We need a floor-standing hot-melt glue dispensing gantry with a camera. It's for contract assemblers who glue covers and filters into small round housings, mostly by hand today, and get uneven beads. Plan on 120 machines a year. The operator puts a part in at the front, the machine finds it, lays a closed ring of glue and hands it back within 8 s, loading not counted. The ring goes round the foot of a collar up to 15 mm tall, with the nozzle's centre no more than 2 mm from the collar wall and within 0.1 mm of where the camera puts it.

A typical part takes up to 1.6 cm³, laid in 2 s. The biggest take 80 cm³ without a break. The glue is about 5 Pa·s and runs at up to 200 °C, and one filling should last 1,500 typical parts. A part with its nest weighs up to 8 kg and stands up to 110 mm tall. Customers' nests have the ISO 9409-1 pattern: four M6 on a 63 mm circle and a 6 mm pin. They also ask for at least 350 mm of travel left to right, 300 front to back and 120 up and down.

With screen and keyboard in the working position it has to fit a bay 2.0 m wide, 1.3 m deep and 2.4 m high. It must roll in through a door 1.2 m wide and 2.2 m high (the screen can come off for that) and stay under 400 kg. Supply is 220 V single phase, 2.5 kW at most, plus shop air at 5 bar. Nobody wants to work a door on every cycle, so the front stays open, but hands must be safe to ISO 13855 and every other way in has to be guarded. People will lean on the keyboard shelf, so allow 200 N there.

**Design reasoning**

**What the glue ring asks for**

1. **Pressure at the nozzle.** 1.6 cm³ in 2 s is 0.8 cm³/s. Through a 0.8 mm bore 4 mm long, 5 Pa·s glue needs 8 × 5 × 0.004 × 0.8e-6 / (π × 0.0004⁴) = 1.6 MPa, or 16 bar. Shop air on a glue pot gives 5 bar and a third of that flow, so the ring would take over 6 s. A pump at the far end of a hose has the hose's elasticity between it and the bead. I put a motor-driven plunger directly above the nozzle.

2. **The part turns, the nozzle stands still.** X and Y could draw the circle instead, but the nozzle must come in from outside the collar, and a leaning nozzle suits only one side of it. A rotary platen keeps that side facing the nozzle and, where the nest centres the part, lets X and Y rest while glue flows.

3. **The head leans 30°.** Upright, the nozzle's hexagon reaches 6 mm from its axis only 11 mm above the tip, so it cannot get within 2 mm of a 15 mm collar. Leaning, the nozzle's near flank stands almost plumb: its axis can lie 1 mm from a wall 19 mm high. The lean also frees the space above the nozzle. The camera's post reaches back to the head plate there, 28 mm clear of the heater block, and the camera looks straight down 64 mm in front of the nozzle. In return, the part must stay low outside the bead: the hexagon is only 6 mm above the tip about 11 mm out.

**A bridge that stays put**

4. **Fixed bridge, moving table.** A travelling bridge would carry beam, Z and head, about 25 kg before the beam, on two matched drives. The table with fixture and part is about 16 kg on one. The table's travel costs depth, which the 950 mm body has.

5. **Columns and beam.** Two solid 40 × 60 aluminium columns, 495 high, carry a 150 × 60 × 8 tube. As a portal with fixed ends they give 2 × 12 × 70,000 × 320,000 / 495³ = 4,400 N/mm sideways, so X's rated 355 N sways them 0.08 mm. That is why X must settle before glue flows. Gussets stiffen the feet.

6. **One screw module in three lengths.** X, Y and Z share a 110 mm wide base, two 15 mm rails, four blocks and a 16 mm ball screw. Strokes between buffers are 413, 348 and 140 mm. A 45 mm stop post shortens X on the right; without it the leaning head's motor would hit the hood. With it, 7 mm remains to the side door's top flange, or 3 mm with the lean trimmed 0.6° further over.

| Axis | Needs | Has |
|---|---|---|
| X | stop 25 kg from 800 mm/s in 35 ms: 570 N | 355 N rated, 1,060 N peak, lead 20 |
| Y | stop from 800 mm/s in 35 ms | 1,060 N peak, enough for 46 kg |
| Z | 16 kg head, 157 N | 700 N, lead 10; brake 1.5 N·m against 0.25 |
| Platen | about 0.7 N·m to start an 8 kg, 150 mm part in 0.1 s | 2.8 N·m through 10:1 |
| Plunger | 16 bar × 616 mm² = 980 N | 1,700 N, or 28 bar |

At rest the head's overhang loads the worst X block with roughly 400 N, against a rating of 11.4 kN.

**Hot glue next to a precise axis**

7. **Barrel and plunger.** A 28 mm bore with 150 mm of stroke holds 92 cm³, which covers the 80 cm³ shot. The barrel is stainless with a ground bore; the piston is bronze with a spring-energised PTFE lip seal. A relief at 32 bar caps the pressure. Hoop stress is then 3.2 × 28 / (2 × 3) = 15 MPa.

8. **Thrust without bending.** At 32 bar the plunger pushes 1,970 N, 43 mm in front of the middle of a 12 mm spine. A stainless tie rod on the other side takes about 60 % of it, and a dowel passes the rest to the spine.

9. **Room to grow.** The heater block stands off the spine on four 8 mm ceramic spacers. Over 180 K it grows up to 0.46 mm between the dowel and the lower screws, so those two sit in slots that point at the dowel.

10. **Supply and shut-off.** A 3 litre melter in the cabinet refills the barrel at 6 bar through a heated hose. I estimate about 1 cm³/s, so a ring's glue comes back while the part is changed; a full barrel takes about a minute and a half. A needle valve just above the nozzle shuts by spring without air.

**An open front that is safe**

11. **Light curtain and distance.** A stop takes 15 + 15 + 5 + 35 = 70 ms, and 2,000 mm/s × 0.07 s = 140 mm. Two stop posts hold the table's front edge 147 mm behind the beams. Six coded switches guard the two rear and two side doors.

12. **Screen arm.** The hood's 1.5 mm wall cannot take a leaning operator. A 10 mm steel stand behind it leads the moment into the deck. With the arm stretched, 200 N at the shelf's far corner, 0.74 m out, plus the screen's weight makes about 175 N·m. In 8 mm steel that would be 186 MPa at the stand's tapped holes, against 235, which is too little in hand where people lean. In 10 mm it is 186 × (8 / 10)² = 119 MPa.

**How 120 a year are made**

- Module bases: 6063 extrusion, 194 m or about 900 kg a year. Rail seats and the dowel holes in the ends are machined in one set-up.
- Cabinet: sawn 40 × 40 steel tube and laser-cut skins, welded and coated. Pads and bearers are skimmed flat after welding.
- Hood, doors and chain guard: laser-cut 1.5 mm steel, folded, with the hood's front rolled over the top edge; no dedicated tooling.
- Deck: 15 mm 6061 plate, the common base for Y, columns and hood.
- Bearing blocks, carriages and head pieces: milled 6061, with bearing seats bored.
- Platen, ram, piston, barrel and tie rod: turned. The platen carries the nest pattern.
- Bought: servos, gearbox, rotary platform, screws, rails, bearings, melter, hose, valves, optics, controls, monitor arm, castors and feet.

**Cables and hoses**

- X services run in a 28 mm conduit that loops over the beam, with the glue hose in its own plane behind.
- A 45° elbow gland aims the head conduit along its arc, so that Z's stroke does not kink it.
- The table has a flat chain on its left.

**Order of assembly**

1. Weld and coat the cabinet; fit castors, feet, the pre-wired electrical plate, melter, doors and drawer.
2. Screw the columns to the deck from below, then bolt the deck down.
3. Set the bare Y base on the deck, and the beam with the bare X base on the columns. Clock X level and Y square to it, ream their pin holes through both pieces while the screws are not yet in the way, and lift the beam off again.
4. Build Y, then table, fixture and platen.
5. Set the beam; build X, then Z.
6. Fit head plate, plunger unit and camera.
7. Lower the finished hood over everything; add the screen arm.
8. Lay cables and hose, screw the chain guard down over the table's chain, measure the stopping time, calibrate camera to nozzle.

For cleaning, first stop the melter's pump, open the needle, run the plunger right down and wait until no more glue comes; otherwise the barrel is still full of hot glue under 6 bar. Then press the stop button, which also cuts the heaters, and shut off and vent the air before you take off the two air tubes and the nozzle block's temperature probe. The block then comes off with four M5 screws, and its pins let it back on one way only. The barrel then draws out downwards after one set screw.

**Check against the brief**

- Ring of 1.6 cm³ in 2 s: met on calculation, 16 of 28 bar.
- 80 cm³ shot: met, 92.
- Collar 15 mm, nozzle within 2 mm: met, 19 mm high at 1 mm.
- 0.1 mm placement: to be tested.
- 8 s cycle: about 3.1 s of moves, 0.2 s for the needle and 2 s of glue make 5.3 s, which leaves 2.7 s for the picture; to be tested. That is the typical part: at 28 bar an 80 cm³ shot alone takes about 57 s, so the buyer must be asked what time the biggest parts may take.
- 200 °C glue: two 250 W heaters; warm-up to be tested.
- 1,500 parts a filling: met, 2.4 of 3 litres.
- 8 kg part: met by the drives, with 16 of 46 kg on Y and 0.7 of 2.8 N·m on the platen; the load that the rotary platform may carry has to be had from its maker. 110 mm tall: met, the tip lifts 132 mm above the platen at the buffer, and about 128 at the limit switch.
- Nest pattern: met, four M6 and a 6 mm pin hole on a 63 mm circle.
- Travel: met, 413 × 348 × 140 between the buffers; the limit switches take about 4 mm at each end. On Y the nozzle covers from 119 mm behind the platen's axis to 229 in front.
- Bay: met, 1,726 wide, 1,117 deep, and 2,150 high with the feet down and the castors 15 mm off the floor.
- Door: met, 1,013 from the stop button to the rear handles, and 2,135 high on the castors with the signal tower up.
- Under 400 kg: about 310 kg estimated, cables not counted; to be weighed.
- 2.5 kW: heaters, melter, hose, 24 V supply and screen take up to 1,975 W, leaving 525 W for the drives on average; to be tested.
- 5 bar air: not shown yet. It gives the needle valve's 16 mm piston 100 N, which must be compared with the force of the closing spring.
- ISO 13855: 147 against 140 mm on paper for the table. The margin is 7 mm, so the stop must be measured on each machine. Met for the table's cable chain too: its bend comes to about 60 mm behind the beams, so a fixed guard covers it from 42 to 140 mm behind them and ends 7 mm short of the table.
- Other ways in guarded: missed at the hood's right side door. Every hood door has a switch, but for the other three the stopping distance must still be worked out with the switch's response time; a door that falls short needs a lock too. Magnets hold these doors but don't lock them, and the head comes within 7 mm of the right side door, so that door needs a switch that locks it until the axes stand still. The lock's size, its place on the wall and the circuit that releases it have to be worked out. The cabinet's doors have keyed latches but no switches.
- 200 N on the shelf: met for the stand, 119 of 235 MPa. Missed for the bought arm, which is rated 25 kg and has almost nothing in hand: a stronger one that fits the stand must be chosen and tested with the 200 N at the shelf's far corner.

A trade-off I accept: the platen has no brake and turns freely without power. Still to be checked is the head conduit, which bends to about four times its diameter as Z moves: if conduit or leads aren't rated for that in motion, it needs a wider arc.

Two weak spots carry mains. The head conduit may rub the casing's rear edge, so it has a braided sleeve there, down to the connector; it still needs a wear test. One live heater lead passes 4 mm below the plunger's rail block at the end of its stroke, so a small stainless guard on the spine lies between the two and the lead can't rise.

Open points, not yet drawn in the model below; both hold up its release:

- door lock
- stronger arm

design.py (build123d, millimetres) builds the pieces and their assembly, and ends with product, the parts list, where each made piece names the folder of its shop programs. Its other words: bodies: what moves as one, the first standing still; joins: how the copies of a body hold; joints: a tree, each at 0 in the pose drawn; stops: copies that meet at the end of a range; couples: gears, screws, belts and cables; cables: drawn only; order: each copy with the way it comes from, and how far; show: about six seconds of the product at work; carries: the load of its use; yearly: how many are made in a year; spec: the ratings, loads, sizes and flows of such a product; drives: what moves each axis; tools: tool points with their payload; tolerances: datums, sizes and fits that matter, by piece. Part 1 of 6:

FILE: design.py
"""Vision dispensing gantry machine: a fixed bridge with X and Z over a Y table with a rotary fixture, and a leaning hot-melt plunger head."""

import math
from collections import defaultdict
from contextlib import contextmanager
from functools import cache

from build123d import *


UP, DOWN, LEFT, RIGHT, FRONT, BACK = (0, 0, 1), (0, 0, -1), (-1, 0, 0), (1, 0, 0), (0, -1, 0), (0, 1, 0)


def pm(half, middle=0):
    return middle - half, middle + half


def frame_at(origin, z=UP, x=None):
    return Location(Plane(origin, x_dir=x, z_dir=z))


def spots(way, xs, ys, zs):
    """A grid of screw places on a joint face, each with its z toward the screw's head."""
    xs, ys, zs = (v if isinstance(v, (list, tuple, range)) else [v] for v in (xs, ys, zs))
    return [frame_at((x, y, z), way) for x in xs for y in ys for z in zs]


def lifted(places, height):
    return [place * Pos(0, 0, height) for place in places]


def behind(places, wall):
    """The same places on the far face of a wall."""
    return [place * Pos(0, 0, -wall) * Rot(180, 0, 0) for place in places]


def pin_pair(way, first, second):
    """A round dowel and a diamond pin on a joint face, each with its z toward the piece that it locates and its x along the pair."""
    return [frame_at(at, way, Vector(second) - Vector(first)) for at in (first, second)]


def seen(frame, places):
    return [frame * place for place in places]


# ---- Screws: ISO 261 pitch, ISO 273 clearance, counterbore, ISO 4762 and ISO 7380 heads (diameter, height, key)
PITCH = {3: 0.5, 4: 0.7, 5: 0.8, 6: 1, 8: 1.25, 10: 1.5, 16: 2}
CLEAR = {3: 3.4, 4: 4.5, 5: 5.5, 6: 6.6, 8: 9, 10: 11}
COUNTERBORE = {3: 6.5, 4: 8, 5: 9.5, 6: 11}
SUNK = {3: 3.5, 4: 4.5, 5: 5.5, 6: 6.5}
CAP_HEAD = {3: (5.5, 3, 2.5), 4: (7, 4, 3), 5: (8.5, 5, 4), 6: (10, 6, 5), 8: (13, 8, 6)}
BUTTON_HEAD = {3: (5.7, 1.65, 2), 4: (7.6, 2.2, 2.5), 5: (9.5, 2.75, 3)}
FLAT_HEAD_M10 = 22.4
RIVET_NUT, RIVET_NUT_HEAD = {4: (6, 9, 10, 4.5, 4.7), 5: (7, 10, 12, 5.5, 5.6)}, 1  # hole, head, body, thread, neck
CLINCH = {3: (4.2, 6.3, 1.5), 4: (5.4, 7.9, 2)}  # shank, body, height
DOWEL_PRESS, DOWEL_SLIP = 0.02, 0.03  # reamed under and over an m6 dowel
PIN_D, PIN_L, PIN_SEAT = 6, 16, 10  # a round dowel and a diamond pin locate each axis on the next

# ---- Cabinet
WIDTH = 1100
DEPTH = 950
SHEET = 1.5
SKIN = 1.2  # sides, rear and floor
TUBE, TUBE_WALL, TUBE_R = 40, 2, 4
CABINET_Z, CABINET_H = 100, 580
CABINET_TOP = CABINET_Z + CABINET_H
DECK_Z, DECK_T = 700, 15
PAD_T = 10
BEARER = (30, 300, DECK_Z - DECK_T - CABINET_TOP)
CROSS_RAIL_Y = 600  # carries the deck in front of the bridge
POST_X = WIDTH / 2 - SKIN - TUBE / 2
POST_Y = (SHEET + TUBE / 2, DEPTH - SKIN - TUBE / 2)
POST_L = DECK_Z - DECK_T - PAD_T - CABINET_Z
LONG_RAIL = 2 * POST_X - TUBE
SIDE_RAIL = POST_Y[1] - POST_Y[0] - TUBE
MID_Y = sum(POST_Y) / 2
LOW_RAIL_Z, MID_RAIL_Z, TOP_RAIL_Z = CABINET_Z + TUBE / 2, 540, CABINET_TOP - TUBE / 2
UPRIGHT_X, UPRIGHT_HOLES = 440, 190
GAP = 2  # round doors and drawer
DOOR_W, DOOR_H, DOOR_DEEP, DOOR_X = 480, 376, 18, 263
DOOR_Z = (LOW_RAIL_Z + MID_RAIL_Z) / 2
SERVICE_DOOR_H, SERVICE_DOOR_Z = CABINET_H - 2 * TUBE - 2 * GAP, (LOW_RAIL_Z + TOP_RAIL_Z) / 2  # the electrics are behind two rear doors
CABINET_BACK = Pos(0, sum(POST_Y), 0) * Rot(0, 0, 180)  # the rear, laid out like the front
PIVOT_IN, PIVOT_SLEEVE = 10, 3  # door pivot from the door's edge and face, and its length
PIVOT_X = DOOR_X + DOOR_W / 2 - PIVOT_IN
LATCH_X, LATCH_W, LATCH_H, LATCH_CUT, LATCH_AXIS = 90, 37, 150, (26, 124), 32
LATCH_SCREWS = spots(UP, 0, pm(70), 0)
DOOR_STOP = (30, 120, 3)
DRAWER_W, DRAWER_H, DRAWER_Z = 1006, 76, (MID_RAIL_Z + TOP_RAIL_Z) / 2
SLIDE_L, SLIDE_H, SLIDE_T, SLIDE_Y, SLIDE_TRAVEL = 400, 35, 12.7, 45, 300  # ball slide 35 x 400
SLIDE_FIXED, SLIDE_MOVING = (60, 340), (35, 310)
SLIDE_X = LONG_RAIL / 2 - RIVET_NUT_HEAD
TRAY_W, TRAY_L, TRAY_H, TRAY_Z = 2 * (SLIDE_X - SLIDE_T), 450, 56, 572
PULL, PULL_CUT = (120, 50), (104, 38)
FOOT_X, FOOT_Y, FOOT_D, FOOT_LIFT = 485, 60, 80, 21
FOOT_PLATE_T, FOOT_STEM = 8, 100  # the stem still fills its nut with the castors 15 off the floor
CASTOR_X, CASTOR_D, CASTOR_TRAIL, CASTOR_TURN = 384, 63, 20, 238
CASTOR_H = CABINET_Z - FOOT_PLATE_T
CASTOR_SCREWS = spots(DOWN, pm(25), pm(25), 0)
VENT_FAN = (780, 400)  # y, z on the left side
VENT_SCREWS = spots(DOWN, pm(52.5), pm(52.5), 0)
ISOLATOR, MAINS_INLET, AIR_SET = (780, 520), (820, 230), (110, 330)  # y, z on the right side
INLET_CUT, INLET_FLANGE, INLET_SCREWS = (33, 25), 3, spots(UP, pm(21), 0, 0)  # IEC 60320 C20
AIR_SET_SCREWS = spots(UP, pm(18), 30, 0)
MELTER_X, MELTER, MELTER_FEET, MELTER_OUTLET = 230, (300, 250, 250), 90, (60, 60)  # behind the right door
FLOOR_Z = LOW_RAIL_Z + TUBE / 2 + SKIN

# ---- Hood, from the deck's top
HOOD_H, HOOD_R = 1230, 50
OPENING_W, OPENING_H, JAMB = 820, 950, (30, 40)
HOOD_FLANGE, HOOD_BOLT_IN = 25, 14
HOOD_SIDE_BOLTS, HOOD_REAR_BOLTS = (100, 500, 850), pm(300)
ARM_STAND_Y, ARM_STAND = (141, 241), (10, 245, 70, 16)  # thickness, height, foot, bend radius
HMI_AT, HMI, HMI_CUT = (300, 1061), (148, 113), (120, 93)
HMI_SCREWS = spots(DOWN, pm(67), pm(46), 0)
KEYPAD_X, KEYPAD_Z, KEYPAD, KEYPAD_T, KEYPAD_CUT = 502, 186, (55, 192), 2, (42, 166)
KEYPAD_SCREWS = spots(UP, 0, pm(89), 0)
STOP_Y, BUTTON_Y, GAUGE_Y, BUZZER_Y = 58, (15, -27, -69), 51, -26
TOWER_AT = (478, 100)
TOWER_SCREWS = spots(DOWN, pm(17), pm(17), 0)
CURTAIN_L, CURTAIN_SCREWS = 920, pm(385)
HOOD_DOOR_DEEP, HOOD_GAP = 15, 3
REAR_DOOR, REAR_DOOR_AT = (486, 1080), (245, 665)
PANE, PANE_R, PANE_T, PANE_RIM, PANE_AT = (364, 1000), 70, 4, 33, (10, 21)
PANE_SCREWS = spots(UP, pm(166), pm(220), 0) + spots(UP, 0, pm(484), 0) + spots(UP, pm(135), pm(476), 0)
SIDE_DOOR, SIDE_DOOR_AT = (744, 740), (525, 628)
HANDLE_IN, HANDLE_PITCH = 32, 92
CATCH_SCREWS, TARGET_SCREWS = (spots(DOWN, x, pm(12), 0) for x in (13, -15))  # door switches
REAR_CATCH_X = 100
DOOR_GUSSET = (42, 68)  # from a rear door's lower free corner to its two edges
HINGE_RISE = 5

# ---- Bridge
BRIDGE_X, BRIDGE_Y, COLUMN_X = -50, 670, 370
COLUMN = (40, 60, 495)
COLUMN_BOLTS, COLUMN_PIN = pm(14), 10
GUSSET, GUSSET_SCREWS, GUSSET_BOLT = (56, 22, 125, 20), (35, 100), 32  # foot, top, height, thickness
BEAM_L, BEAM_H, BEAM_WALL, BEAM_R = 780, 150, 8, 1
BEAM_SKIM = 1  # milled off the tube's front and underside
BEAM_Z = DECK_Z + COLUMN[2] + BEAM_H / 2 - BEAM_SKIM
CHAIN_TRAY, TRAY_LIP_END = (80, 10, 2), 180
CHAIN_TRAY_SCREWS = spots(UP, (-320, 0, 320), 18, BEAM_H / 2)
CHAIN_Y, HOSE_Y, CHAIN_RISE = 652, 686, 291  # the X loop: the planes of conduit and glue hose, and its upper end over the X screw
CONDUIT_D, HOSE_D, LOOP_X, LOOP_TIE = 28, 22, -176, 40  # where the loop turns, and where it is held on the tray
HOLDER_RISE, HOLDER_FOOT, RISER_HOLDER_Z = 22, 3, -30

# ---- Screw modules: x along the axis from the base's motor end, z up from its underside
MODULE_W, MODULE_WALL_H, MODULE_FLOOR, CHANNEL_W = 110, 52, 6, 52
RAIL_Y, RAIL_Z, RAIL_PITCH, RAIL_SHORT, SHOULDER = 35, 26, 60, 10, 1  # profile rail 15
BLOCK_X, BLOCK_L, BLOCK_TOP = 54, 62, RAIL_Z + 28
CARRIAGE_L, Z_CARRIAGE_L = 170, 148  # Z's is shorter than its blocks, for its stroke
SCREW_Z, SCREW_D = 33, 16
BEARING_BLOCK_T, END_BLOCK_T, MOUNT_L, MOUNT_WINDOW_Y = 22, 16, 60, 10
SHOULDER_X = -4  # the ball screw's shoulder
SHIM_T = 0.2  # picked in steps of 0.05, so that the mount nips the outer rings
COVER_W, COVER_H, COVER_T, COVER_TOP = 100, 10, 2, 75
COVER_SCREW_Z = 69
CARRIAGE_W, CARRIAGE_T, EAR_W, EAR_TOP, EAR_Y = 130, 10, 12.5, 82, 59
EAR_OUTER, Z_EAR_OUTER, EAR_INNER = 70, 54, 16
EAR_PINS = pin_pair(UP, *((0, y, EAR_TOP) for y in pm(EAR_Y)))
BUFFER_L, BUFFER_Z = 16, 59
NUT_X, HOUSING = -8, (30, 50, 40)
MOTOR_BOLT = 24.75  # 60 mm servo: four M5 on a 70 circle
MOTOR_SCREWS = spots(DOWN, pm(MOTOR_BOLT), pm(MOTOR_BOLT), 0)
PORTS = (pm(48.5), (6.5, 19.5))
END_DOWELS, DOWEL_SEAT = (pm(35), 21), 8
BLOCK_SCREWS = spots(UP, pm(13), pm(13), 0)
HOUSING_SCREWS = spots(UP, pm(8, NUT_X + HOUSING[0] / 2), pm(20.5), BLOCK_TOP)
NUT_SCREWS = spots(DOWN, pm(13.4), pm(13.4), 0)  # four of the six holes of a DIN 69051 flange, 38 circle
FLAG_SCREWS = spots(BACK, pm(6), CARRIAGE_W / 2, 70)
NOSE_SCREWS = spots(RIGHT, END_BLOCK_T, pm(48.5), 46)
SENSOR_Z = 18
X_AT, X_Z = 0, 1262  # the X carriage
Y_X, Y_AT = -36, 315  # the table
Z_AT = 1383  # the Z carriage
X_START, Y_START, Z_START = -341, 746, 1481  # the motors' ends
STOP_POST, X_CAP_AT, X_CAP_L = 45, -80, 33
BEAM_FRONT = BRIDGE_Y - COLUMN[1] / 2 + BEAM_SKIM
# Stop posts keep the leaning head off the right wall, and the table 147 behind the light curtain: ISO 13855 asks 140 for a stop in 70 ms
AXES = {
    "X": dict(place=frame_at((X_START, BEAM_FRONT, X_Z), FRONT, RIGHT), length=660, lead=20, at=X_AT - X_START, bolts=(45, 235, 425, 615), pins=(70, 590), carriage=CARRIAGE_L, posts=1),
    "Y": dict(place=frame_at((Y_X, Y_START, DECK_Z), UP, FRONT), length=640, lead=20, at=Y_START - Y_AT, bolts=(45, 320, 595), pins=(70, 570), carriage=CARRIAGE_L, posts=2),
    "Z": dict(place=frame_at((X_AT, BEAM_FRONT - EAR_TOP, Z_START), FRONT, DOWN), length=320, lead=10, at=Z_START - Z_AT, bolts=pm(EAR_Y, Z_START - X_Z), pins=pm(EAR_Y, Z_START - X_Z),
              carriage=Z_CARRIAGE_L, posts=0),
}
CHAIN_ARM_X, CHAIN_ARM_T, CHAIN_ARM_REACH, GUARD_X, GUARD_T = -92, 3, 72, 88, 2
CHAIN_ARM_RIB = (53, 24)  # where the stiffening flange begins, and its depth
JUNCTION = ((-99, 81), pm(42), (-113, 0))  # the terminal box on the Z base's back
JUNCTION_SCREWS = spots(DOWN, (25, 65), PORTS[0], 0)
HEAD_CONDUIT_D, ELBOW_TURN, ELBOW_R = 22, 45, 30  # an elbow gland aims the head conduit along its arc
ELBOW = frame_at((JUNCTION[0][0], -18, -86), LEFT, BACK)
ELBOW_MOUTH = ELBOW * Pos(ELBOW_R, 0, 0) * Rot(0, ELBOW_TURN, 0) * Pos(-ELBOW_R, 0, 0)
GLANDS = {  # the cable's diameter, and its places on the box
    "x conduit": (CONDUIT_D, spots(FRONT, Z_START - X_Z - CHAIN_RISE, JUNCTION[1][0], BEAM_FRONT - EAR_TOP - CHAIN_Y)),
    "head conduit": (HEAD_CONDUIT_D, [ELBOW_MOUTH]),
    "z motor": (7, spots(LEFT, JUNCTION[0][0], -12, (-32, -52))),
    "z switches": (3, spots(BACK, -33, JUNCTION[1][1], (-40, -60, -80))),
    "earths": (3, spots(BACK, -74, JUNCTION[1][1], -20) + spots(UP, -32, -36, 0)),
    "head leads": (6, spots(UP, range(-42, -93, -10), -36, 0)),
}
JUNCTION_HOLDER = frame_at((Z_START - X_Z - CHAIN_RISE, -28, JUNCTION[2][0]), DOWN, RIGHT)

# ---- Table and rotary fixture, from the table's top
TABLE = (320, 200, 12)
FIXTURE_W, FIXTURE_WALL, FIXTURE_R, FIXTURE_Z = 120, 5, 10, (12, 156)
FIXTURE_TOP_T, FIXTURE_BOSS = 8, (6, 2)
FIXTURE_BOLTS = spots(UP, pm(35), pm(35), 0)
FIXTURE_PINS = pin_pair(UP, *((0, y, 0) for y in pm(45)))
TIE_XY = pm(47)
ROTARY_Z, ROTARY_H, ROTARY_INPUT_Y = FIXTURE_Z[1] - FIXTURE_BOSS[1], 32, 20
ROTARY_SCREWS = spots(DOWN, pm(35), pm(35), ROTARY_Z)
R_MOTOR_Z = ROTARY_Z - ROTARY_H - 10
R_MOTOR_SCREWS = [frame_at((v, v, 0), DOWN) for v in pm(16.25)]  # 40 mm servo: 46 circle
PLATEN_Z, PLATEN_D, PLATEN_H, PLATEN_HUB = 165, 105, 20, (72, 6)
PLATEN_SCREWS = spots(UP, pm(15.5), pm(15.5), 0)
PLATEN_SPIGOT, BOSS_SEAT = 4, (14, 4)
NEST_CIRCLE, NEST_DEEP = 63, 10  # ISO 9409-1 circle 63: four M6 and a 6 H7 pin hole fasten and clock the part's nest
NEST_SCREWS = [Rot(0, 0, turn) * Pos(NEST_CIRCLE / 2, 0, PLATEN_H) for turn in range(0, 360, 90)]
NEST_PIN = Rot(0, 0, 45) * Pos(NEST_CIRCLE / 2, 0, PLATEN_H)
BOSS_D, BOSS_H, BOSS_RIM, BOSS_SPIGOT = 38, 12, 5, 3
FIXTURE_GLAND_Z, FIXTURE_GLAND_D = 58, 20
Y_CHAIN_X, Y_CHAIN_TOP_Y, Y_ANCHOR_Y = -203, 40, 540
CHAIN_GUARD_W, CHAIN_GUARD_Y, CHAIN_GUARD_H, CHAIN_GUARD_FOOT = 56, (92, 190), 130, 25  # covers the chain's bend as far as 140 behind the light curtain's beams
CHAIN_GUARD_SCREWS = spots(UP, pm(CHAIN_GUARD_W / 2 + 13), (115, 167), 0)
CHAIN_END_SCREWS = spots(UP, 29, pm(10), 0)
DECK_HOLES = {"riser": (322, 750), "glue hose": (322, 815), "x motor": (-436, 750), "y motor": (-140, 820), "y switches": (75, 820), "y chain": (Y_CHAIN_X, 670),
              "left post": (-480, 110), "right post": (480, 110)}
DECK_HOLE_D = 50

# ---- Glue head: z along the plunger from the nozzle's tip, x across it
LEAN, LEAN_PLAY = 30, 0.6  # the trim that the casing has between valve bar and connector
HEAD_PLATE_Y, HEAD_PLATE_T = 49, 12
HEAD = Pos(-33, BEAM_FRONT - 2 * EAR_TOP - HEAD_PLATE_T - HEAD_PLATE_Y, 1098) * Rot(0, LEAN, 0)
SPINE_W, SPINE_Y, SPINE_Z = 82, 37, (100, 548)
LEAN_PIVOT = 250
LEAN_SCREWS = spots(FRONT, pm(28), HEAD_PLATE_Y, (268, 495))
CASING_W, CASING_FRONT, CASING_Z = SPINE_W + 2 * SHEET, -38, (240, 544)
CASING_SCREWS = [place for side in (-1, 1) for y, z in ((43, 296), (-25, 531)) for place in spots((side, 0, 0), side * SPINE_W / 2, y, z)]
LEAD_NOTCH = (2, 272, 28)  # y, z and width
THRUST_Z, THRUST_KEY, NECK_L, GEARBOX_L = 520, 2, 60, 43
THRUST_SCREWS = spots(BACK, pm(12), SPINE_Y + THRUST_KEY, THRUST_Z + BEARING_BLOCK_T / 2)
THRUST_BUFFERS = spots(DOWN, pm(27), 0, THRUST_Z)
RAM_STROKE, RAM_AT, RAM_D, RAM_L = 150, 75, 20, 210
RAM_TOP = THRUST_Z - BUFFER_L - RAM_AT  # the ram carriage's top
RAM_BORE, RAM_SPIGOT, RAM_GROOVE, RAM_THREAD = 14, 18, (17, 5), (16, 24)
RAM_LOCK_Z = -41
RAM_CARRIAGE, RAM_FOOT = (66, 50), (9, 40)
RAM_NUT_L, RAM_SCREW_L = 30, 209
RAM_NUT_SCREWS = spots(UP, pm(11.3), pm(11.3), 0)
MINI_RAIL_Z, MINI_RAIL_L, MINI_BLOCK_Y = 359, 200, SPINE_Y - 16  # miniature profile rail 15
MINI_RAIL_HOLES = range(-80, 81, 40)
MINI_BLOCK_AT = -RAM_CARRIAGE[1] - RAM_FOOT[1] / 2
MINI_BLOCK_SCREWS = spots(FRONT, pm(12.5), MINI_BLOCK_Y, pm(10, MINI_BLOCK_AT))
RAM_FLAG = spots(BACK, -26, MINI_BLOCK_Y, -25)
RAM_SENSORS = spots(FRONT, -26, SPINE_Y, (THRUST_Z - BUFFER_L - 51, THRUST_Z - BUFFER_L - 51 - RAM_STROKE))
BORE, BARREL_D, BARREL_L, BARREL_FLANGE, PISTON_L = 28, 34, 162, (40, 4), 18.5
PISTON_PLAY, BARREL_LEAD = 0.06, (1.2, 4)
GLAND_D, GLAND_Z, GLAND_BARB = 21.8, (-15.8, -11), 23
PISTON_STUD, PISTON_NECK, PISTON_RELIEF = 20, 13, 4
TOMMY_HOLE = frame_at((BORE / 2, 0, -5), RIGHT)  # to tighten the piston, on the dry side of its ring
HEATER_W, HEATER_Y, HEATER_Z = 76, (-36, 29), (97, 232)
HEATER_SCREWS = spots(BACK, pm(28), HEATER_Y[1], (118, 205))
HEATER_SLIDE = 1.5  # the spine's slots let the two lower screws go with the block as it warms
HEATER_DOWEL, HEATER_DOWEL_SEAT = frame_at((14, HEATER_Y[1], 218), BACK), 10  # carries the spine's share of the thrust across the air gap
TIE_ROD, TIE_ROD_D, TIE_ROD_STUD = Pos(-14, -27, HEATER_Z[1]), 12, (8, 12, 2.5)  # carries the rest, so that the spine stays straight; thread, length, relief
TIE_ROD_L = THRUST_Z - HEATER_Z[1]
TIE_ROD_SCREW = TIE_ROD * Pos(0, 0, TIE_ROD_L)
INLET, INLET_RISE, INLET_TURN, INLET_REACH = Pos(0, -28, HEATER_Z[1]), 34, 37, 14  # the melt comes in here and runs down the heater block
FEED_D, FEED_DEEP, FEED_Z, FEED_SEAL = (6.8, 7.5), 64, 86, (11, 1.1)  # O-ring 8 x 1.5
BARREL_LOCK = frame_at((HEATER_W / 2, 0, 108), RIGHT)
CARTRIDGE_X, CARTRIDGE_Y, CARTRIDGE_L, CARTRIDGE_OUT, CARTRIDGE_LOCK = 27, -22, 80, 7, 215
LIVE_LINK_Z = 258  # the live lead to the right heater passes behind the barrel, under the ram carriage's way
LEAD_GUARD_X, LEAD_GUARD_Y, LEAD_GUARD_Z = (9.5, 30), (21.5, 26), (247, 261.2)  # keeps that lead down; it passes in front of the rail's end
LEAD_GUARD_SCREWS = spots(FRONT, pm(20), SPINE_Y, 252)
LID_X, LID_Z, LID_T = (-38, -14), (104, 228), 3
LID_SCREWS = spots(FRONT, -31, HEATER_Y[0], (122, 210))
CUTOUT_AT, CUTOUT_DEEP = (-26, 166), 5
TIP_X, NOZZLE_L, NOZZLE_FLANGE, NOSE_W, SEAL_RECESS = -10, 16, 20, 28, 1.5
NOZZLE_WASHER, NOZZLE_THREAD = 1, 12
NOZZLE_SCREWS = spots(DOWN, pm(15), pm(23), HEATER_Z[0])
NOZZLE_PINS = pin_pair(DOWN, *((-30, y, HEATER_Z[0]) for y in (22, -27)))
MELT_PLUG = frame_at((0, HEATER_Y[1], FEED_Z), BACK)
SHUT_OFF_Z, SHUT_OFF_BORE, NEEDLE_STROKE, NEEDLE_SEAT, SHUT_OFF_FRONT = 40, 8, 2, -32, -15
SHUT_OFF = frame_at((-HEATER_W / 2, 0, SHUT_OFF_Z), LEFT, DOWN)
AIR_PORTS = [frame_at((0, SHUT_OFF_FRONT, z), FRONT, (1, 0, 1)) for z in (13, 27)]
PROBES = spots(UP, -27, 8, HEATER_Z[1]) + spots(LEFT, -HEATER_W / 2, 0, 74)
BAR_X, BAR_Y, BAR_Z = (-70, -46), 4, (356, 536)
BAR_SCREWS = spots(BACK, sum(BAR_X) / 2, HEAD_PLATE_Y, (385, 510))
SHELF_Z, SHELF_T, SHELF_L = 456, 8, 110
SHELF_SCREWS = spots(RIGHT, BAR_X[0], (14, 38), SHELF_Z + SHELF_T / 2)
VALVE_SCREWS = spots(DOWN, (-130, -100), 22, SHELF_Z + SHELF_T)
FAN_AT, FAN_W, FAN_BOLT, FAN_STANDOFF = (-123, 407), 92, 41.25, 40
FAN_SCREWS = spots(FRONT, pm(FAN_BOLT, FAN_AT[0]), HEAD_PLATE_Y, pm(FAN_BOLT, FAN_AT[1]))
PLUG_X, PLUG_Z = 63, (415, 460)
PLUG_SCREWS = spots(BACK, PLUG_X, HEAD_PLATE_Y, pm(12, sum(PLUG_Z) / 2))
HEAD_HOLDER = frame_at((PLUG_X, HEAD_PLATE_Y + HEAD_PLATE_T, sum(PLUG_Z) / 2), BACK, RIGHT)  # the glue hose runs behind the connector

# ---- Camera column: upright, from the camera's axis at the display shelf's underside
CAMERA = Pos(-40, 352, 1357)
CAMERA_PLATE_Y = (20, 26)
CAMERA_POST_X, CAMERA_POST_H = (-8, 22), 100
CAMERA_POST_BACK = (HEAD * Pos(0, HEAD_PLATE_Y, 0)).position.Y - CAMERA.position.Y
CAMERA_POST_SCREWS = spots(BACK, 7, CAMERA_POST_BACK, (-20, -80))
CAMERA_POST_PINS = pin_pair(FRONT, *((7, CAMERA_POST_BACK, z) for z in (-8, -92)))
CAMERA_PLATE_SCREWS = spots(FRONT, 0, CAMERA_PLATE_Y[1], (-22, -62))
CLAMP_Z, KNOB_Z, LENS_LOCK_Z = (-122, -76), -86, -106
CLAMP_SCREWS = spots(BACK, pm(14), CAMERA_PLATE_Y[0], -113)
LENS_D, LENS_Z, CAMERA_L = 30, (-161, -71), 42
CAMERA_SOCKET = Pos(0, 0, LENS_Z[1] + CAMERA_L)  # RJ45
DISPLAY_SHELF_T = 8
DISPLAY_SHELF_SCREWS = spots(UP, 7, (78, 97), 0)
DISPLAY_SCREWS = spots(DOWN, (34, 78), 40, DISPLAY_SHELF_T)

# ---- Monitor arm
ARM_PIVOT, ARM_LINKS, ARM_TURNS = (595, 170), (190, 130), (20, -45)
ARM_Z = (864, 904, 944)  # the three swivel faces
SWIVEL_PIN = 24
ARM_GLAND = (115, 85)  # y, and z over the deck
ARM_SWING = ((-8, 75), (-5, 90), (-10, 90))  # set short of the hood
ARM_SCREWS = spots(RIGHT, WIDTH / 2, pm(18, ARM_PIVOT[1]), (815, 924))
MONITOR, MONITOR_AT = (570, 335), (-9, -83, 270)  # from the last swivel
VESA = spots(BACK, pm(50), 48, pm(50))  # VESA 100

# ---- Electrical plate, seen from the rear doors: x to the right, y up, z toward the doors. It parts the electrics from glue and air
PANEL_W, PANEL_H, PANEL_T, PANEL_Z = 920, 440, 2, 390
PANEL = frame_at((0, CROSS_RAIL_Y + TUBE / 2 + RIVET_NUT_HEAD, PANEL_Z), BACK, LEFT)
DRIVE_X, UPPER_ROW, LOWER_ROW = range(-390, -149, 60), 115, -110
UNITS = {"Power supply": (-50, UPPER_ROW, 97, 159, 30), "Light controller": (260, UPPER_ROW, 60, 110, 70), "Mains filter": (110, LOWER_ROW, 56, 100, 40), "Industrial PC": (310, -100, 190, 170, 70)}
DIN_X, DIN_L, DUCT_X, DUCT_L = -180, 500, -110, 620
BOARD_AT, BOARD, BOARD_T, BOARD_RISE = (110, UPPER_ROW), (110, 70), 1.6, 10
BOARD_HOLES = (pm(50), pm(30))
CHANNELS = ("BRAKE", "AIR", "HEAT", "RED", "GREEN", "BUZZ")
CHANNEL_X, CHANNEL_PITCH, TERMINAL_Y, TERMINAL_H, BOARD_INLET = -38, 13, 28.5, 10, (48.5, 8)  # inputs along the upper edge, outputs along the lower
EARTH_AT = (-400, -185)
CABINET_EARTH, DECK_EARTH = frame_at((WIDTH / 2 - SKIN, 870, 230), LEFT), frame_at((-430, 700, -DECK_T), DOWN)
HOOD_EARTH, CARRIAGE_EARTH = frame_at((SHEET - WIDTH / 2, 135, 120), RIGHT), Pos(-70, 265, EAR_TOP + CHAIN_ARM_T)
HEAD_EARTH, HEATER_EARTH = frame_at((45, HEAD_PLATE_Y + HEAD_PLATE_T, 400), BACK), Pos(CARTRIDGE_X, 20, HEATER_Z[1])

# ---- Materials and finishes
S235, DC01, STAINLESS, AL6061, AL6063, AL5052 = "mild steel S235", "steel DC01", "stainless steel 304", "aluminium 6061-T6", "aluminium 6063-T6", "aluminium 5052-H32"
IVORY, GREY_PAINT, SILVER, BLACK_ANODISED = "#e9e9e4 paint", "#454a52 paint", "aluminium", "#15161a anodised aluminium"
BLACK, GREY, WHITE, STEEL = "black plastic", "grey plastic", "white plastic", "bright steel"


# ================================================================ Features

STAND, HANG = (Align.CENTER, Align.CENTER, Align.MIN), (Align.CENTER, Align.CENTER, Align.MAX)
CUT = Mode.SUBTRACT
PIECES = {}


def made(name, material, finish, **more):
    """Lists a piece that the shop makes."""
    PIECES[name] = dict(folder=name.lower().replace(" ", "_"), material=material, finish=finish, **more)
    return cache


def bought(name, sold_as, finish=None, grams=None, **more):
    """Lists a piece that is bought."""
    PIECES[name] = {key: value for key, value in dict(bought=sold_as, finish=finish, grams=grams, **more).items() if value}
    return cache


def point(place):
    return [round(v, 3) for v in place.position]


def heading(place, way=UP):
    return [round(v, 5) for v in (place * Pos(way)).position - place.position]


def threads(places, d, length, male=False, pitch=None):
    """The threads of a bought piece, each running down from its place."""
    return [{"male": male, "d": d, "pitch": pitch or PITCH[d], "from": point(place), "to": point(place * Pos(0, 0, -length))} for place in places]


def block(xs, ys, zs, mode=Mode.ADD, radius=0, about=Axis.Z):
    (x0, x1), (y0, y1), (z0, z1) = sorted(xs), sorted(ys), sorted(zs)
    solid = Solid.make_box(x1 - x0, y1 - y0, z1 - z0, Plane((x0, y0, z0)))
    add(solid.fillet(radius, solid.edges().filter_by(about)) if radius else solid, mode=mode)


def rod(d, z0, z1, places=(Location(),), mode=Mode.ADD):
    with Locations(*lifted(places, min(z0, z1))):
        Cylinder(d / 2, abs(z1 - z0), align=STAND, mode=mode)


def prism(plane, corners, amount, radius=0, mode=Mode.ADD):
    with BuildSketch(plane) as outline:
        Polygon(*corners, align=None)
        if radius:
            fillet(outline.vertices(), radius)
    extrude(outline.sketch, amount, dir=plane.z_dir, mode=mode)


def slot(plane, length, width, depth, turn=0):
    with BuildSketch(plane) as outline:
        SlotOverall(length, width, rotation=turn)
    extrude(outline.sketch, -depth, mode=CUT)


def turned(*corners):
    """Revolves a half section of (radius, z) about z."""
    with BuildSketch(Plane.XZ) as section:
        Polygon(*corners, align=None)
    revolve(section.sketch, Axis.Z)


def hexagon(across, z0, z1, mode=Mode.ADD):
    with BuildSketch(Plane.XY.offset(z0)) as outline:
        RegularPolygon(across / 2, 6, major_radius=False)
    extrude(outline.sketch, z1 - z0, mode=mode)


def drill(places, d, depth):
    rod(d, -depth, 0, places, CUT)


def tap(places, d, depth):
    """A blind thread at its major diameter, with the tap drill three pitches deeper."""
    drill(places, d, depth)
    drill(places, round(d - PITCH[d] + 0.01, 1), depth + 3 * PITCH[d])


def clear(places, d, thickness, sunk=0):
    """Clearance holes through the piece that lies on the joint face, counterbored by sunk."""
    drill(lifted(places, thickness), CLEAR[d], thickness)
    if sunk:
        drill(lifted(places, thickness), COUNTERBORE[d], sunk)


def seat(places, d, depth, lead=0.5):
    """A bore that fits, with its lead-in."""
    drill(places, d, depth)
    with Locations(*places):
        Cone(d / 2, d / 2 + lead, lead, align=HANG, mode=CUT)


def pin_seats(places, depth=PIN_SEAT + 1):
    drill(places, PIN_D - DOWEL_PRESS, depth)


def pin_holes(places, thickness):
    drill(lifted(places, thickness), PIN_D + DOWEL_SLIP, thickness)


def flange(start, end, out, up, height, t=SHEET, radius=None):
    """A 90 degree bend, of radius t unless given, and its leg. It begins on the outer face along start-end, where the sheet runs toward out."""
    run, r = Vector(end) - Vector(start), radius or t
    with BuildSketch(Plane(start, out, Vector(out).cross(Vector(up)))) as section:
        with Locations((0, r + t)):
            Circle(r + t)
            Circle(r, mode=CUT)
        Rectangle(r + t, r + t, align=Align.MIN, mode=Mode.INTERSECT)
        with Locations((r, r + t)):
            Rectangle(t, height - r - t, align=Align.MIN)
    extrude(section.sketch, run.length, dir=run.normalized())


def pan(width, height, deep, t=SHEET, sides="NSEW"):
    """A sheet on z = 0 with the named edges folded up."""
    x0, x1 = -width / 2 + 2 * t * ("W" in sides), width / 2 - 2 * t * ("E" in sides)
    y0, y1 = -height / 2 + 2 * t * ("S" in sides), height / 2 - 2 * t * ("N" in sides)
    block((x0, x1), (y0, y1), (0, t))
    edges = {"N": ((x0, y1), (x1, y1), BACK), "S": ((x0, y0), (x1, y0), FRONT), "E": ((x1, y0), (x1, y1), RIGHT), "W": ((x0, y0), (x0, y1), LEFT)}
    for side in sides:
        flange(*edges[side], UP, deep, t)


def box_tube(length, w=TUBE, h=TUBE, wall=TUBE_WALL, r=TUBE_R):
    block(pm(length / 2), pm(w / 2), pm(h / 2), radius=r, about=Axis.X)
    block(pm(length / 2), pm(w / 2 - wall), pm(h / 2 - wall), CUT, max(r - wall, 0), Axis.X)


# ================================================================ Standard parts


@cache
def make_cap_screw(d, length):
    head, high, key = CAP_HEAD[d]
    with BuildPart() as screw:
        turned((0, -length), (0.39 * d, -length), (d / 2, 0.12 * d - length), (d / 2, 0), (head / 2, 0), (head / 2, 0.9 * high), (0.45 * head, high), (0, high))
        hexagon(key, 0.45 * high, high, CUT)
    return screw.part


@cache
def make_button_screw(d, length):
    head, high, key = BUTTON_HEAD[d]
    with BuildPart() as screw:
        turned((0, -length), (0.39 * d, -length), (d / 2, 0.12 * d - length), (d / 2, 0), (head / 2, 0), (head / 2, 0.15 * high), (0.42 * head, 0.6 * high), (0.27 * head, high), (0, high))
        hexagon(key, 0.3 * high, high, CUT)
    return screw.part


@cache
def make_set_screw(d, length):
    with BuildPart() as screw:
        turned((0, -length), (0.39 * d, -length), (d / 2, 0.12 * d - length), (d / 2, 0), (0, 0))
        hexagon(d / 2, -2.3, 0, CUT)
    return screw.part


@bought("Deck screw", "ISO10642 M10x25")
def make_deck_screw():
    with BuildPart() as screw:
        turned((0, -25), (4, -25), (5, -24), (5, 5 - FLAT_HEAD_M10 / 2), (FLAT_HEAD_M10 / 2, 0), (0, 0))
        hexagon(6, -4.4, 0, CUT)
    return screw.part


@cache
def make_dowel(d, length):
    with BuildPart() as pin:
        rod(d, 0, length)
        chamfer(pin.edges().filter_by(GeomType.CIRCLE), d / 10)
    return pin.part


@cache
def make_diamond_pin(d, length, seated):
    with BuildPart() as pin:  # relieved along x, toward the round dowel
        add(make_dowel(d + 0.01, length))  # the middle of m6
        for side in (-1, 1):
            prism(Plane.XY.offset(seated), [(side * x * d / 4, y * d / 4) for x, y in ((1.5, 0), (0.4, 2.1), (3, 2.1), (3, -2.1), (0.4, -2.1))], length - seated, mode=CUT)
    return pin.part


bought("Diamond pin", "diamond dowel pin 4 m6 x 24, hardened and ground", STEEL, 2, material="steel")
bought("Diamond pin 6x16", "diamond dowel pin 6 m6 x 16, hardened and ground", STEEL, 3, material="steel")


@cache
def make_ring(bore, outside, width):
    with BuildPart() as ring:
        rod(outside, 0, width)
        rod(bore, 0, width, mode=CUT)
    return ring.part


@cache
def make_inner_ring(bore):
    with BuildPart() as ring:  # the row of balls is drawn as a ridge
        rod(bore + 5, 0, 8)
        rod(bore + 9, 2.5, 5.5)
        rod(bore, 0, 8, mode=CUT)
    return ring.part


@cache
def make_outer_ring(bore):
    with BuildPart() as ring:
        rod(bore + 16, 0, 8)
        rod(bore + 5.2, 0, 8, mode=CUT)
        rod(bore + 9.04, 2.48, 5.52, mode=CUT)
    return ring.part


@cache
def make_nut(d, across, height):
    with BuildPart() as nut:
        hexagon(across, 0, height)
        rod(d, 0, height, mode=CUT)
    return nut.part


@cache
def make_rivet_nut(d):
    hole, head, long, thread, neck = RIVET_NUT[d]
    with BuildPart() as nut:  # the fold of its neck is left off
        rod(head, 0, RIVET_NUT_HEAD)
        rod(hole, -long, 0)
        rod(d, -long, 0, mode=CUT)
        rod(neck, thread - long, RIVET_NUT_HEAD, mode=CUT)
    return nut.part


@cache
def make_clinch_nut(d):
    shank, body, high = CLINCH[d]
    with BuildPart() as nut:
        turned((d / 2, -0.9), (shank / 2, -0.9), (shank / 2, 0), (body / 2, 0), (body / 2, high), (d / 2, high))
    return nut.part


for _d, (_, _, _long, _thread, _) in RIVET_NUT.items():
    bought(f"Rivet nut M{_d}", f"blind rivet nut M{_d}, flat head, sheet 0.5-3, steel", "zinc steel", 0.4 * _d, material="steel", threads=threads([Pos(0, 0, _thread - _long)], _d, _thread))
for _d in CLINCH:
    bought(f"Clinch nut M{_d}", f"CLINCH M{_d}")


@cache
def make_lock_nut(d):
    with BuildPart() as nut:  # its collar bears on the inner ring alone
        hexagon(d + 5, 0, 6)
        rod(d + 4.8, 6, 8)
        rod(d, 0, 8, mode=CUT)
    return nut.part


def push_in_grommet(hole, bore, wall):
    with BuildPart() as grommet:
        turned((bore / 2, -wall - 2), (hole / 2 - 0.5, -wall - 2), (hole / 2 + 0.8, -wall), (hole / 2, -wall), (hole / 2, 0), (hole / 2 + 4, 0), (hole / 2 + 3, 2), (bore / 2, 2))
    return grommet.part


@cache
def make_o_ring(bore, cord):
    with BuildPart() as ring:
        Torus((bore + cord) / 2, cord / 2)
    return ring.part


@cache
def make_standoff(d, across, length, stud):
    with BuildPart() as standoff:
        hexagon(across, 0, length)
        rod(d, -stud, 0)
        drill(spots(UP, 0, 0, length), d, min(12, length - 3))
    return standoff.part


def standoff_threads(d, length, stud):
    return threads([Location()], d, stud, True) + threads([Pos(0, 0, length)], d, min(12, length - 3))


EXTERNAL_CIRCLIP_T = 1  # ring thickness
EXTERNAL_CIRCLIP_LUG = 3.3  # height of the lugs, across the ring
EXTERNAL_CIRCLIP_B = 1.8  # ring's width opposite the gap
EXTERNAL_CIRCLIP_HOLE = 1.5  # plier holes
EXTERNAL_CIRCLIP_WIDE = 3.0  # width of a lug, along the ring
EXTERNAL_CIRCLIP_GROOVE = 9.6  # groove diameter
EXTERNAL_CIRCLIP_GAP = 2.4  # gap between the lugs, fitted


def make_external_circlip_ring():
    inner = EXTERNAL_CIRCLIP_GROOVE / 2  # it sits on the groove's floor
    across = EXTERNAL_CIRCLIP_GAP / 2 + EXTERNAL_CIRCLIP_WIDE / 2  # from the middle to a plier hole
    with BuildPart() as ring:
        with BuildSketch() as flat:
            with Locations((0, 0.2 * EXTERNAL_CIRCLIP_B)):
                Circle(inner + 0.8 * EXTERNAL_CIRCLIP_B)  # off centre: the ring thins towards its lugs
            with Locations((-across, -0.6 * inner), (across, -0.6 * inner)):
                Rectangle(EXTERNAL_CIRCLIP_WIDE, inner + EXTERNAL_CIRCLIP_LUG, align=(Align.CENTER, Align.MAX))
            Circle(inner + EXTERNAL_CIRCLIP_LUG, mode=Mode.INTERSECT)
            Circle(inner, mode=Mode.SUBTRACT)
            Rectangle(EXTERNAL_CIRCLIP_GAP, inner + 2 * EXTERNAL_CIRCLIP_LUG, align=(Align.CENTER, Align.MAX), mode=Mode.SUBTRACT)
            fillet(flat.vertices(), 0.15 * EXTERNAL_CIRCLIP_B)
            down = math.sqrt((inner + EXTERNAL_CIRCLIP_LUG - EXTERNAL_CIRCLIP_HOLE) ** 2 - across**2)
            with Locations((-across, -down), (across, -down)):
                Circle(EXTERNAL_CIRCLIP_HOLE / 2, mode=Mode.SUBTRACT)  # for the pliers
        extrude(amount=EXTERNAL_CIRCLIP_T)
    return ring.part


bought("Foot nut", "ISO4035 M16")
bought("Weld nut", "ISO4032 M16", material=S235)
bought("Earth nut", "ISO4032 M4")
bought("Inlet nut", "ISO4032 M3")
bought("Panel nut M22", "panel nut M22 x 1.5", GREY, 4, threads=threads([Pos(0, 0, 5)], 22, 5, pitch=1.5))
bought("Panel nut M19", "panel nut M19 x 1", "nickel", 4, threads=threads([Pos(0, 0, 3)], 19, 3, pitch=1))
bought("Pane standoff", f"STANDOFF M3x{SHEET + PANE_T}")
bought("Pivot sleeve", "steel spacer sleeve 5.3 x 8 x 3", "zinc steel", 0.7, material="steel")
bought("Pivot washer", "nylon thrust washer 8.4 x 14 x 1", WHITE, 0.1, material="PA6")
bought("Fan standoff", "hexagon standoff M4 x 40, male-female", "nickel", 11, material="brass", threads=standoff_threads(4, FAN_STANDOFF, 8))
bought("Stop post", "hexagon standoff M5 x 45, male-female", "zinc steel", 26, material="steel", threads=standoff_threads(5, STOP_POST, 8))
bought("Board standoff", "hexagon standoff M3 x 10, male-female", "nickel", 2, material="brass", threads=standoff_threads(3, BOARD_RISE, 4))
bought("Feed seal", "ORING 8x1.5", material="rubber FKM")
bought("Barrel seal", "ORING 30x2", material="rubber FKM")


# ================================================================ Cabinet


@made("Cabinet post", S235, IVORY)
def make_cabinet_post():
    with BuildPart() as post:
        box_tube(POST_L)
    return post.part


@made("Long rail", S235, IVORY)
def make_long_rail():
    with BuildPart() as rail:
        box_tube(LONG_RAIL)
    return rail.part


PIVOT_NUTS = spots(UP, pm(PIVOT_X), PIVOT_IN - POST_Y[0], TUBE / 2)
UPRIGHT_NUTS = spots(UP, pm(UPRIGHT_HOLES, -SKIN / 2), 0, TUBE / 2)
SLIDE_NUTS = spots(UP, [SLIDE_Y + y - MID_Y for y in SLIDE_FIXED], 0, TUBE / 2)
MELTER_PLACE = Pos(MELTER_X, SLIDE_Y + sum(SLIDE_FIXED) / 2, FLOOR_Z)  # on two more slide rails, under the floor
MELTER_SCREWS = spots(UP, pm(MELTER_FEET), pm((SLIDE_FIXED[1] - SLIDE_FIXED[0]) / 2), 0)


@made("Door rail", S235, IVORY)
def make_door_rail():
    with BuildPart() as rail:
        box_tube(LONG_RAIL)
        drill(PIVOT_NUTS, RIVET_NUT[5][0], TUBE_WALL)
    return rail.part


@made("Side rail", S235, IVORY)
def make_side_rail():
    with BuildPart() as rail:
        box_tube(SIDE_RAIL)
    return rail.part


@made("Slide rail", S235, IVORY)
def make_slide_rail():
    with BuildPart() as rail:
        box_tube(SIDE_RAIL)
        drill(SLIDE_NUTS, RIVET_NUT[4][0], TUBE_WALL)
    return rail.part


@made("Mullion", S235, IVORY)
def make_mullion():
    with BuildPart() as post:
        box_tube(MID_RAIL_Z - LOW_RAIL_Z - TUBE)
    return post.part


@made("Rear mullion", S235, IVORY)
def make_rear_mullion():
    with BuildPart() as post:
        box_tube(CABINET_H - 2 * TUBE)
    return post.part


@made("Plate upright", S235, IVORY)
def make_plate_upright():
    with BuildPart() as post:
        box_tube(CABINET_H - 2 * TUBE - SKIN)
        drill(UPRIGHT_NUTS, RIVET_NUT[5][0], TUBE_WALL)
    return post.part


@made("Deck pad", S235, IVORY)
def make_deck_pad():
    with BuildPart() as pad:
        block(pm(TUBE / 2), pm(TUBE / 2), (0, PAD_T))
        drill([Pos(0, 0, PAD_T)], 10, PAD_T)
    return pad.part


@made("Deck bearer", S235, IVORY)
def make_deck_bearer():
    with BuildPart() as bearer:
        block(pm(BEARER[0] / 2), pm(BEARER[1] / 2), (0, BEARER[2]), radius=4)
    return bearer.part


@made("Foot plate", S235, IVORY)
def make_foot_plate():
    with BuildPart() as plate:
        block((CASTOR_X - FOOT_X - 36, 52), pm(36), pm(FOOT_PLATE_T / 2), radius=5)
        drill([Pos(0, 0, FOOT_PLATE_T / 2)], 17.5, FOOT_PLATE_T)
        drill(seen(Pos(CASTOR_X - FOOT_X, 0, -FOOT_PLATE_T / 2), CASTOR_SCREWS), 6, FOOT_PLATE_T)
    return plate.part


@made("Door stop", S235, IVORY)
def make_door_stop():
    with BuildPart() as stop:
        block(pm(DOOR_STOP[0] / 2), pm(DOOR_STOP[1] / 2), (0, DOOR_STOP[2]), radius=2)
    return stop.part

@made("Cabinet face", DC01, IVORY)
def make_cabinet_face():
    with BuildPart() as face:
        block(pm(WIDTH / 2), (0, CABINET_H), (0, SHEET))
        for x in pm(DOOR_X):
            block(pm(DOOR_W / 2 + GAP, x), pm(DOOR_H / 2 + GAP, DOOR_Z - CABINET_Z), (0, SHEET), CUT, 2)
        block(pm(DRAWER_W / 2 + GAP), pm(DRAWER_H / 2 + GAP, DRAWER_Z - CABINET_Z), (0, SHEET), CUT, 2)
    return face.part


def side_skin():
    """x is the machine's y, y its height."""
    block((SHEET, DEPTH - SKIN), (CABINET_Z, CABINET_TOP), (0, SKIN))


def vent_slots(x, y):
    for k in range(-4, 5):
        slot(Plane((x, y + 10 * k, SKIN)), 88, 5, SKIN)


@made("Cabinet left side", DC01, IVORY)
def make_cabinet_left_side():
    with BuildPart() as side:
        side_skin()
        vent_slots(*VENT_FAN)
        clear(seen(Pos(*VENT_FAN, SKIN), VENT_SCREWS), 4, SKIN)
    return side.part


@made("Cabinet right side", DC01, IVORY)
def make_cabinet_right_side():
    with BuildPart() as side:
        side_skin()
        vent_slots(300, 300)
        drill([Pos(*ISOLATOR, SKIN)], 22.4, SKIN)
        block(pm(INLET_CUT[0] / 2, MAINS_INLET[0]), pm(INLET_CUT[1] / 2, MAINS_INLET[1]), (0, SKIN), CUT, 2)
        clear(seen(Pos(*MAINS_INLET), INLET_SCREWS), 3, SKIN)
        drill([Pos(*AIR_SET, SKIN)], 16, SKIN)
        clear([Pos(CABINET_EARTH.position.Y, CABINET_EARTH.position.Z)], 4, SKIN)
        clear(seen(Pos(*AIR_SET, 0), AIR_SET_SCREWS), 4, SKIN)
    return side.part


@made("Cabinet rear", DC01, IVORY)
def make_cabinet_rear():
    with BuildPart() as rear:
        block(pm(WIDTH / 2), (0, CABINET_H), (0, SKIN))
        for x in pm(DOOR_X):
            block(pm(DOOR_W / 2 + GAP, x), pm(SERVICE_DOOR_H / 2 + GAP, SERVICE_DOOR_Z - CABINET_Z), (0, SKIN), CUT, 2)
    return rear.part


@made("Cabinet floor", DC01, IVORY)
def make_cabinet_floor():
    with BuildPart() as floor:
        block(pm(POST_X), pm(SIDE_RAIL / 2), (0, SKIN))
        drill(spots(UP, pm(FOOT_X), (FOOT_Y - MID_Y, DEPTH - FOOT_Y - MID_Y), SKIN), 20, SKIN)  # the feet's stems
        drill(seen(Pos(0, -MID_Y, SKIN - FLOOR_Z) * MELTER_PLACE, MELTER_SCREWS), 12, SKIN)  # the rivet nuts' heads
    return floor.part


def cabinet_door(height):
    with BuildPart() as door:
        pan(DOOR_W, height, DOOR_DEEP)
        block(pm(LATCH_CUT[0] / 2, LATCH_X - DOOR_X), pm(LATCH_CUT[1] / 2), (0, SHEET), CUT, 2)
        clear(seen(Pos(LATCH_X - DOOR_X, 0, 0), LATCH_SCREWS), 4, SHEET)
        drill([frame_at((DOOR_W / 2 - PIVOT_IN, side * height / 2, PIVOT_IN), (0, side, 0)) for side in (-1, 1)], 8.3, SHEET)
    return door.part


@made("Cabinet door", DC01, IVORY)
def make_cabinet_door():
    return cabinet_door(DOOR_H)


@made("Service door", DC01, IVORY)
def make_service_door():
    return cabinet_door(SERVICE_DOOR_H)


@made("Drawer front", DC01, IVORY)
def make_drawer_front():
    with BuildPart() as front:
        pan(DRAWER_W, DRAWER_H, DOOR_DEEP)
        block(pm(PULL_CUT[0] / 2), pm(PULL_CUT[1] / 2), (0, SHEET), CUT, 2)
        clear(spots(UP, pm(PULL[0] / 2 - 4), 0, 0), 3, SHEET)
    return front.part


TRAY_SCREWS = [place for side in (-1, 1) for place in spots((-side, 0, 0), side * TRAY_W / 2, [SLIDE_Y + y - SHEET - TRAY_L / 2 for y in SLIDE_MOVING], DRAWER_Z - TRAY_Z)]


@made("Drawer tray", DC01, IVORY)
def make_drawer_tray():
    with BuildPart() as tray:
        pan(TRAY_W, TRAY_L, TRAY_H, SKIN, "NEW")
        clear(TRAY_SCREWS, 4, SKIN)
    return tray.part


@bought("Drawer pull", "recessed drawer pull 120 x 50", "chrome", 70, material="zinc", inside=BLACK, threads=threads(spots(UP, pm(PULL[0] / 2 - 4), 0, 0), 3, 5))
def make_drawer_pull():
    with BuildPart() as pull:
        block(pm(PULL[0] / 2 + 1), pm(PULL[1] / 2), (-6, 0), radius=5)
        chamfer(pull.edges().group_by(Axis.Z)[0], 1.5)
        prism(Plane.YZ.offset(4 - PULL[0] / 2), [(9, -6), (9, -12), (12, -12), (22, -6)], PULL[0] - 8)  # the lip over the grip
        block(pm(PULL_CUT[0] / 2 - 0.3), pm(PULL_CUT[1] / 2 - 0.3), (0, 20), radius=3)
        block(pm(47), (-16, 9), (-6, 18), CUT, 3)
        block(pm(47), (0, 17), (2, 18), CUT, 3)  # the finger's grip
        drill(spots(UP, pm(PULL[0] / 2 - 4), 0, 0), 3, 5)
    return pull.part


@bought("Pull liner", "recessed drawer pull 120 x 50", BLACK, 8)
def make_pull_liner():
    with BuildPart() as liner:
        block(pm(47), (-16, 9), (17, 18), radius=3)
    return liner.part


SLIDE = "ball-bearing drawer slide 35 x 400, 300 travel, 25 kg"


@bought("Slide channel", SLIDE, "zinc steel", 220, material="steel")
def make_slide_channel():
    with BuildPart() as channel:  # x runs back from the front end, z toward the drawer
        block((0, SLIDE_L), pm(SLIDE_H / 2), (0, 11))
        block((0, SLIDE_L - 2), pm(11), (1, 11), CUT)
        block((0, 4), pm(11), (1, 5.5))  # stops the runner when it is out
        clear(spots(UP, SLIDE_FIXED, 0, 0), 4, 1)
    return channel.part


@bought("Slide runner", SLIDE, "zinc steel", 180, material="steel", threads=threads(spots(UP, SLIDE_MOVING, 0, SLIDE_T), 4, 6))
def make_slide_runner():
    with BuildPart() as runner:
        block((0, SLIDE_L - 2), pm(10.9), (5.7, SLIDE_T))
        for y in pm(8):
            block((SLIDE_TRAVEL + 4, SLIDE_L - 2), pm(2.9, y), (1.1, 5.7))  # ball cages
        drill(spots(UP, SLIDE_FIXED, 0, SLIDE_T), 9, 7)
        drill(spots(UP, SLIDE_MOVING, 0, SLIDE_T), 4, 6)
    return runner.part


LATCH = "keyed flush swing-handle cam latch 150 x 37"
LATCH_REACH = DOOR_DEEP + DOOR_STOP[2] + 0.6  # the play takes up the weld's scatter


@bought("Latch body", LATCH, "chrome", 150, material="zinc", threads=threads(LATCH_SCREWS, 4, 5))
def make_latch_body():
    with BuildPart() as body:  # z points into the cabinet
        block(pm(LATCH_W / 2), pm(LATCH_H / 2), (-6, 0), radius=6)
        chamfer(body.edges().group_by(Axis.Z)[0], 1.5)
        block(pm(LATCH_CUT[0] / 2 - 0.3), pm(LATCH_CUT[1] / 2 - 0.3), (0, LATCH_REACH - 0.2), radius=3)
        block(pm(12.5), (-67, LATCH_AXIS + 12.5), (-6, -2), CUT, 9)  # the handle's bed
        rod(20, -8, -6, [Pos(0, 58)])  # lock barrel
        block(pm(1), pm(5, 58), (-8, -3), CUT)
        rod(10.1, -6, LATCH_REACH, [Pos(0, LATCH_AXIS)], CUT)
        drill(LATCH_SCREWS, 4, 5)
    return body.part


@bought("Latch handle", LATCH, "chrome", 70, material="zinc", threads=threads([Pos(0, 0, LATCH_REACH)], 5, 10))
def make_latch_handle():
    with BuildPart() as handle:
        block(pm(10), (-98, 10), (-12, -6.2), radius=8)
        chamfer(handle.edges().group_by(Axis.Z)[0], 1.5)
        rod(18, -6.2, -2.1)
        rod(10, -2.1, LATCH_REACH)
        block(pm(3.5), pm(3.5), (LATCH_REACH, LATCH_REACH + 2.8))
        rod(5, LATCH_REACH - 10, LATCH_REACH + 3, mode=CUT)
    return handle.part


@bought("Latch tongue", "cam latch tongue 55, square 7", "zinc steel", 25, material="steel")
def make_latch_tongue():
    with BuildPart() as tongue:
        block((-55, 10), pm(9), (0, 3), radius=5)
        block(pm(3.55), pm(3.55), (0, 2.8), CUT)
        rod(5.5, 0, 3, mode=CUT)
    return tongue.part


FOOT = "bell-shaped machine foot with orange rubber pad, stem M16 x 100, 80 across, 800 kg"


@bought("Levelling foot", FOOT, "zinc steel", 370, material="steel", threads=threads([Pos(0, 0, 42 + FOOT_STEM)], 16, FOOT_STEM, True))
def make_levelling_foot():
    with BuildPart() as foot:
        turned((0, 13), (FOOT_D / 2, 13), (38, 20), (32, 29), (23, 37), (12, 42), (8, 42), (8, 42 + FOOT_STEM), (0, 42 + FOOT_STEM))
    return foot.part


@bought("Foot pad", FOOT, "#f2611d rubber", 70, material="rubber")
def make_foot_pad():
    with BuildPart() as pad:
        turned((0, 0), (36, 0), (FOOT_D / 2, 4), (FOOT_D / 2, 13), (0, 13))
    return pad.part


CASTOR = "swivel castor, top plate 64 x 64, 63 x 28 polyurethane, 130 kg"
CASTOR_AXLE = frame_at((CASTOR_TRAIL, 0, CASTOR_D / 2 - CASTOR_H), BACK)


@bought("Castor plate", CASTOR, "black paint", 110, material="steel")
def make_castor_plate():
    with BuildPart() as plate:
        block(pm(32), pm(32), (-2.5, 0), radius=6)
        rod(44, -9, -2.5)
        rod(20.2, -9, -3, mode=CUT)
        rod(30.2, -7, -3, mode=CUT)  # the swivel's race
        clear(CASTOR_SCREWS, 6, 2.5)
    return plate.part


@bought("Castor fork", CASTOR, "black paint", 200, material="steel")
def make_castor_fork():
    with BuildPart() as fork:
        low = CASTOR_AXLE.position.Z
        prism(Plane.XZ.offset(-18), [(-22, -15), (-20, -32), (CASTOR_TRAIL - 5, low - 10), (CASTOR_TRAIL + 11, low - 6), (22, -15)], 36, 2)
        block(pm(50), pm(15), (-19, -CASTOR_H), CUT)
        rod(48, -17, -9)
        rod(20, -9, -7)
        rod(30, -7, -3)
        rod(8, -20, 20, [CASTOR_AXLE])
    return fork.part


@bought("Castor hub", CASTOR, "#d0d0d0 plastic", 50)
def make_castor_hub():
    with BuildPart() as hub:
        rod(42, -14.5, 14.5, [CASTOR_AXLE])
        rod(8, -15, 15, [CASTOR_AXLE], CUT)
    return hub.part


@bought("Castor tyre", CASTOR, "black rubber", 50)
def make_castor_tyre():
    with BuildPart() as tyre:
        rod(CASTOR_D, -14, 14, [CASTOR_AXLE])
        fillet(tyre.edges().filter_by(GeomType.CIRCLE), 5)
        rod(42, -15, 15, [CASTOR_AXLE], CUT)
    return tyre.part


DECK = Pos(0, 0, DECK_Z)
DECK_SCREWS = spots(UP, pm(POST_X), POST_Y, 0)
HOOD_BOLTS = spots(UP, HOOD_BOLT_IN - WIDTH / 2, HOOD_SIDE_BOLTS, 0) + spots(UP, WIDTH / 2 - HOOD_BOLT_IN, HOOD_SIDE_BOLTS[1:], 0) + spots(UP, HOOD_REAR_BOLTS, DEPTH - HOOD_BOLT_IN, 0)
STAND_BOLTS = spots(UP, WIDTH / 2 - 58, pm(30, sum(ARM_STAND_Y) / 2), 0)
COLUMNS = [Pos(BRIDGE_X + side * COLUMN_X, BRIDGE_Y, 0) * Rot(0, 0, 90 + 90 * side) for side in (-1, 1)]  # x points inward
COLUMN_FEET = spots(DOWN, 0, COLUMN_BOLTS, 0)
GUSSET_FOOT = spots(DOWN, COLUMN[0] / 2 + GUSSET_BOLT, 0, 0)
Y_ANCHOR = Pos(Y_CHAIN_X, Y_ANCHOR_Y, 0)


def base_bolts(axis):
    return spots(UP, AXES[axis]["bolts"], pm(EAR_INNER), 0)


def base_pins(axis):
    return pin_pair(UP, *((x, 0, 0) for x in AXES[axis]["pins"]))


DECK_PINS = seen(DECK.inverse() * AXES["Y"]["place"], base_pins("Y"))
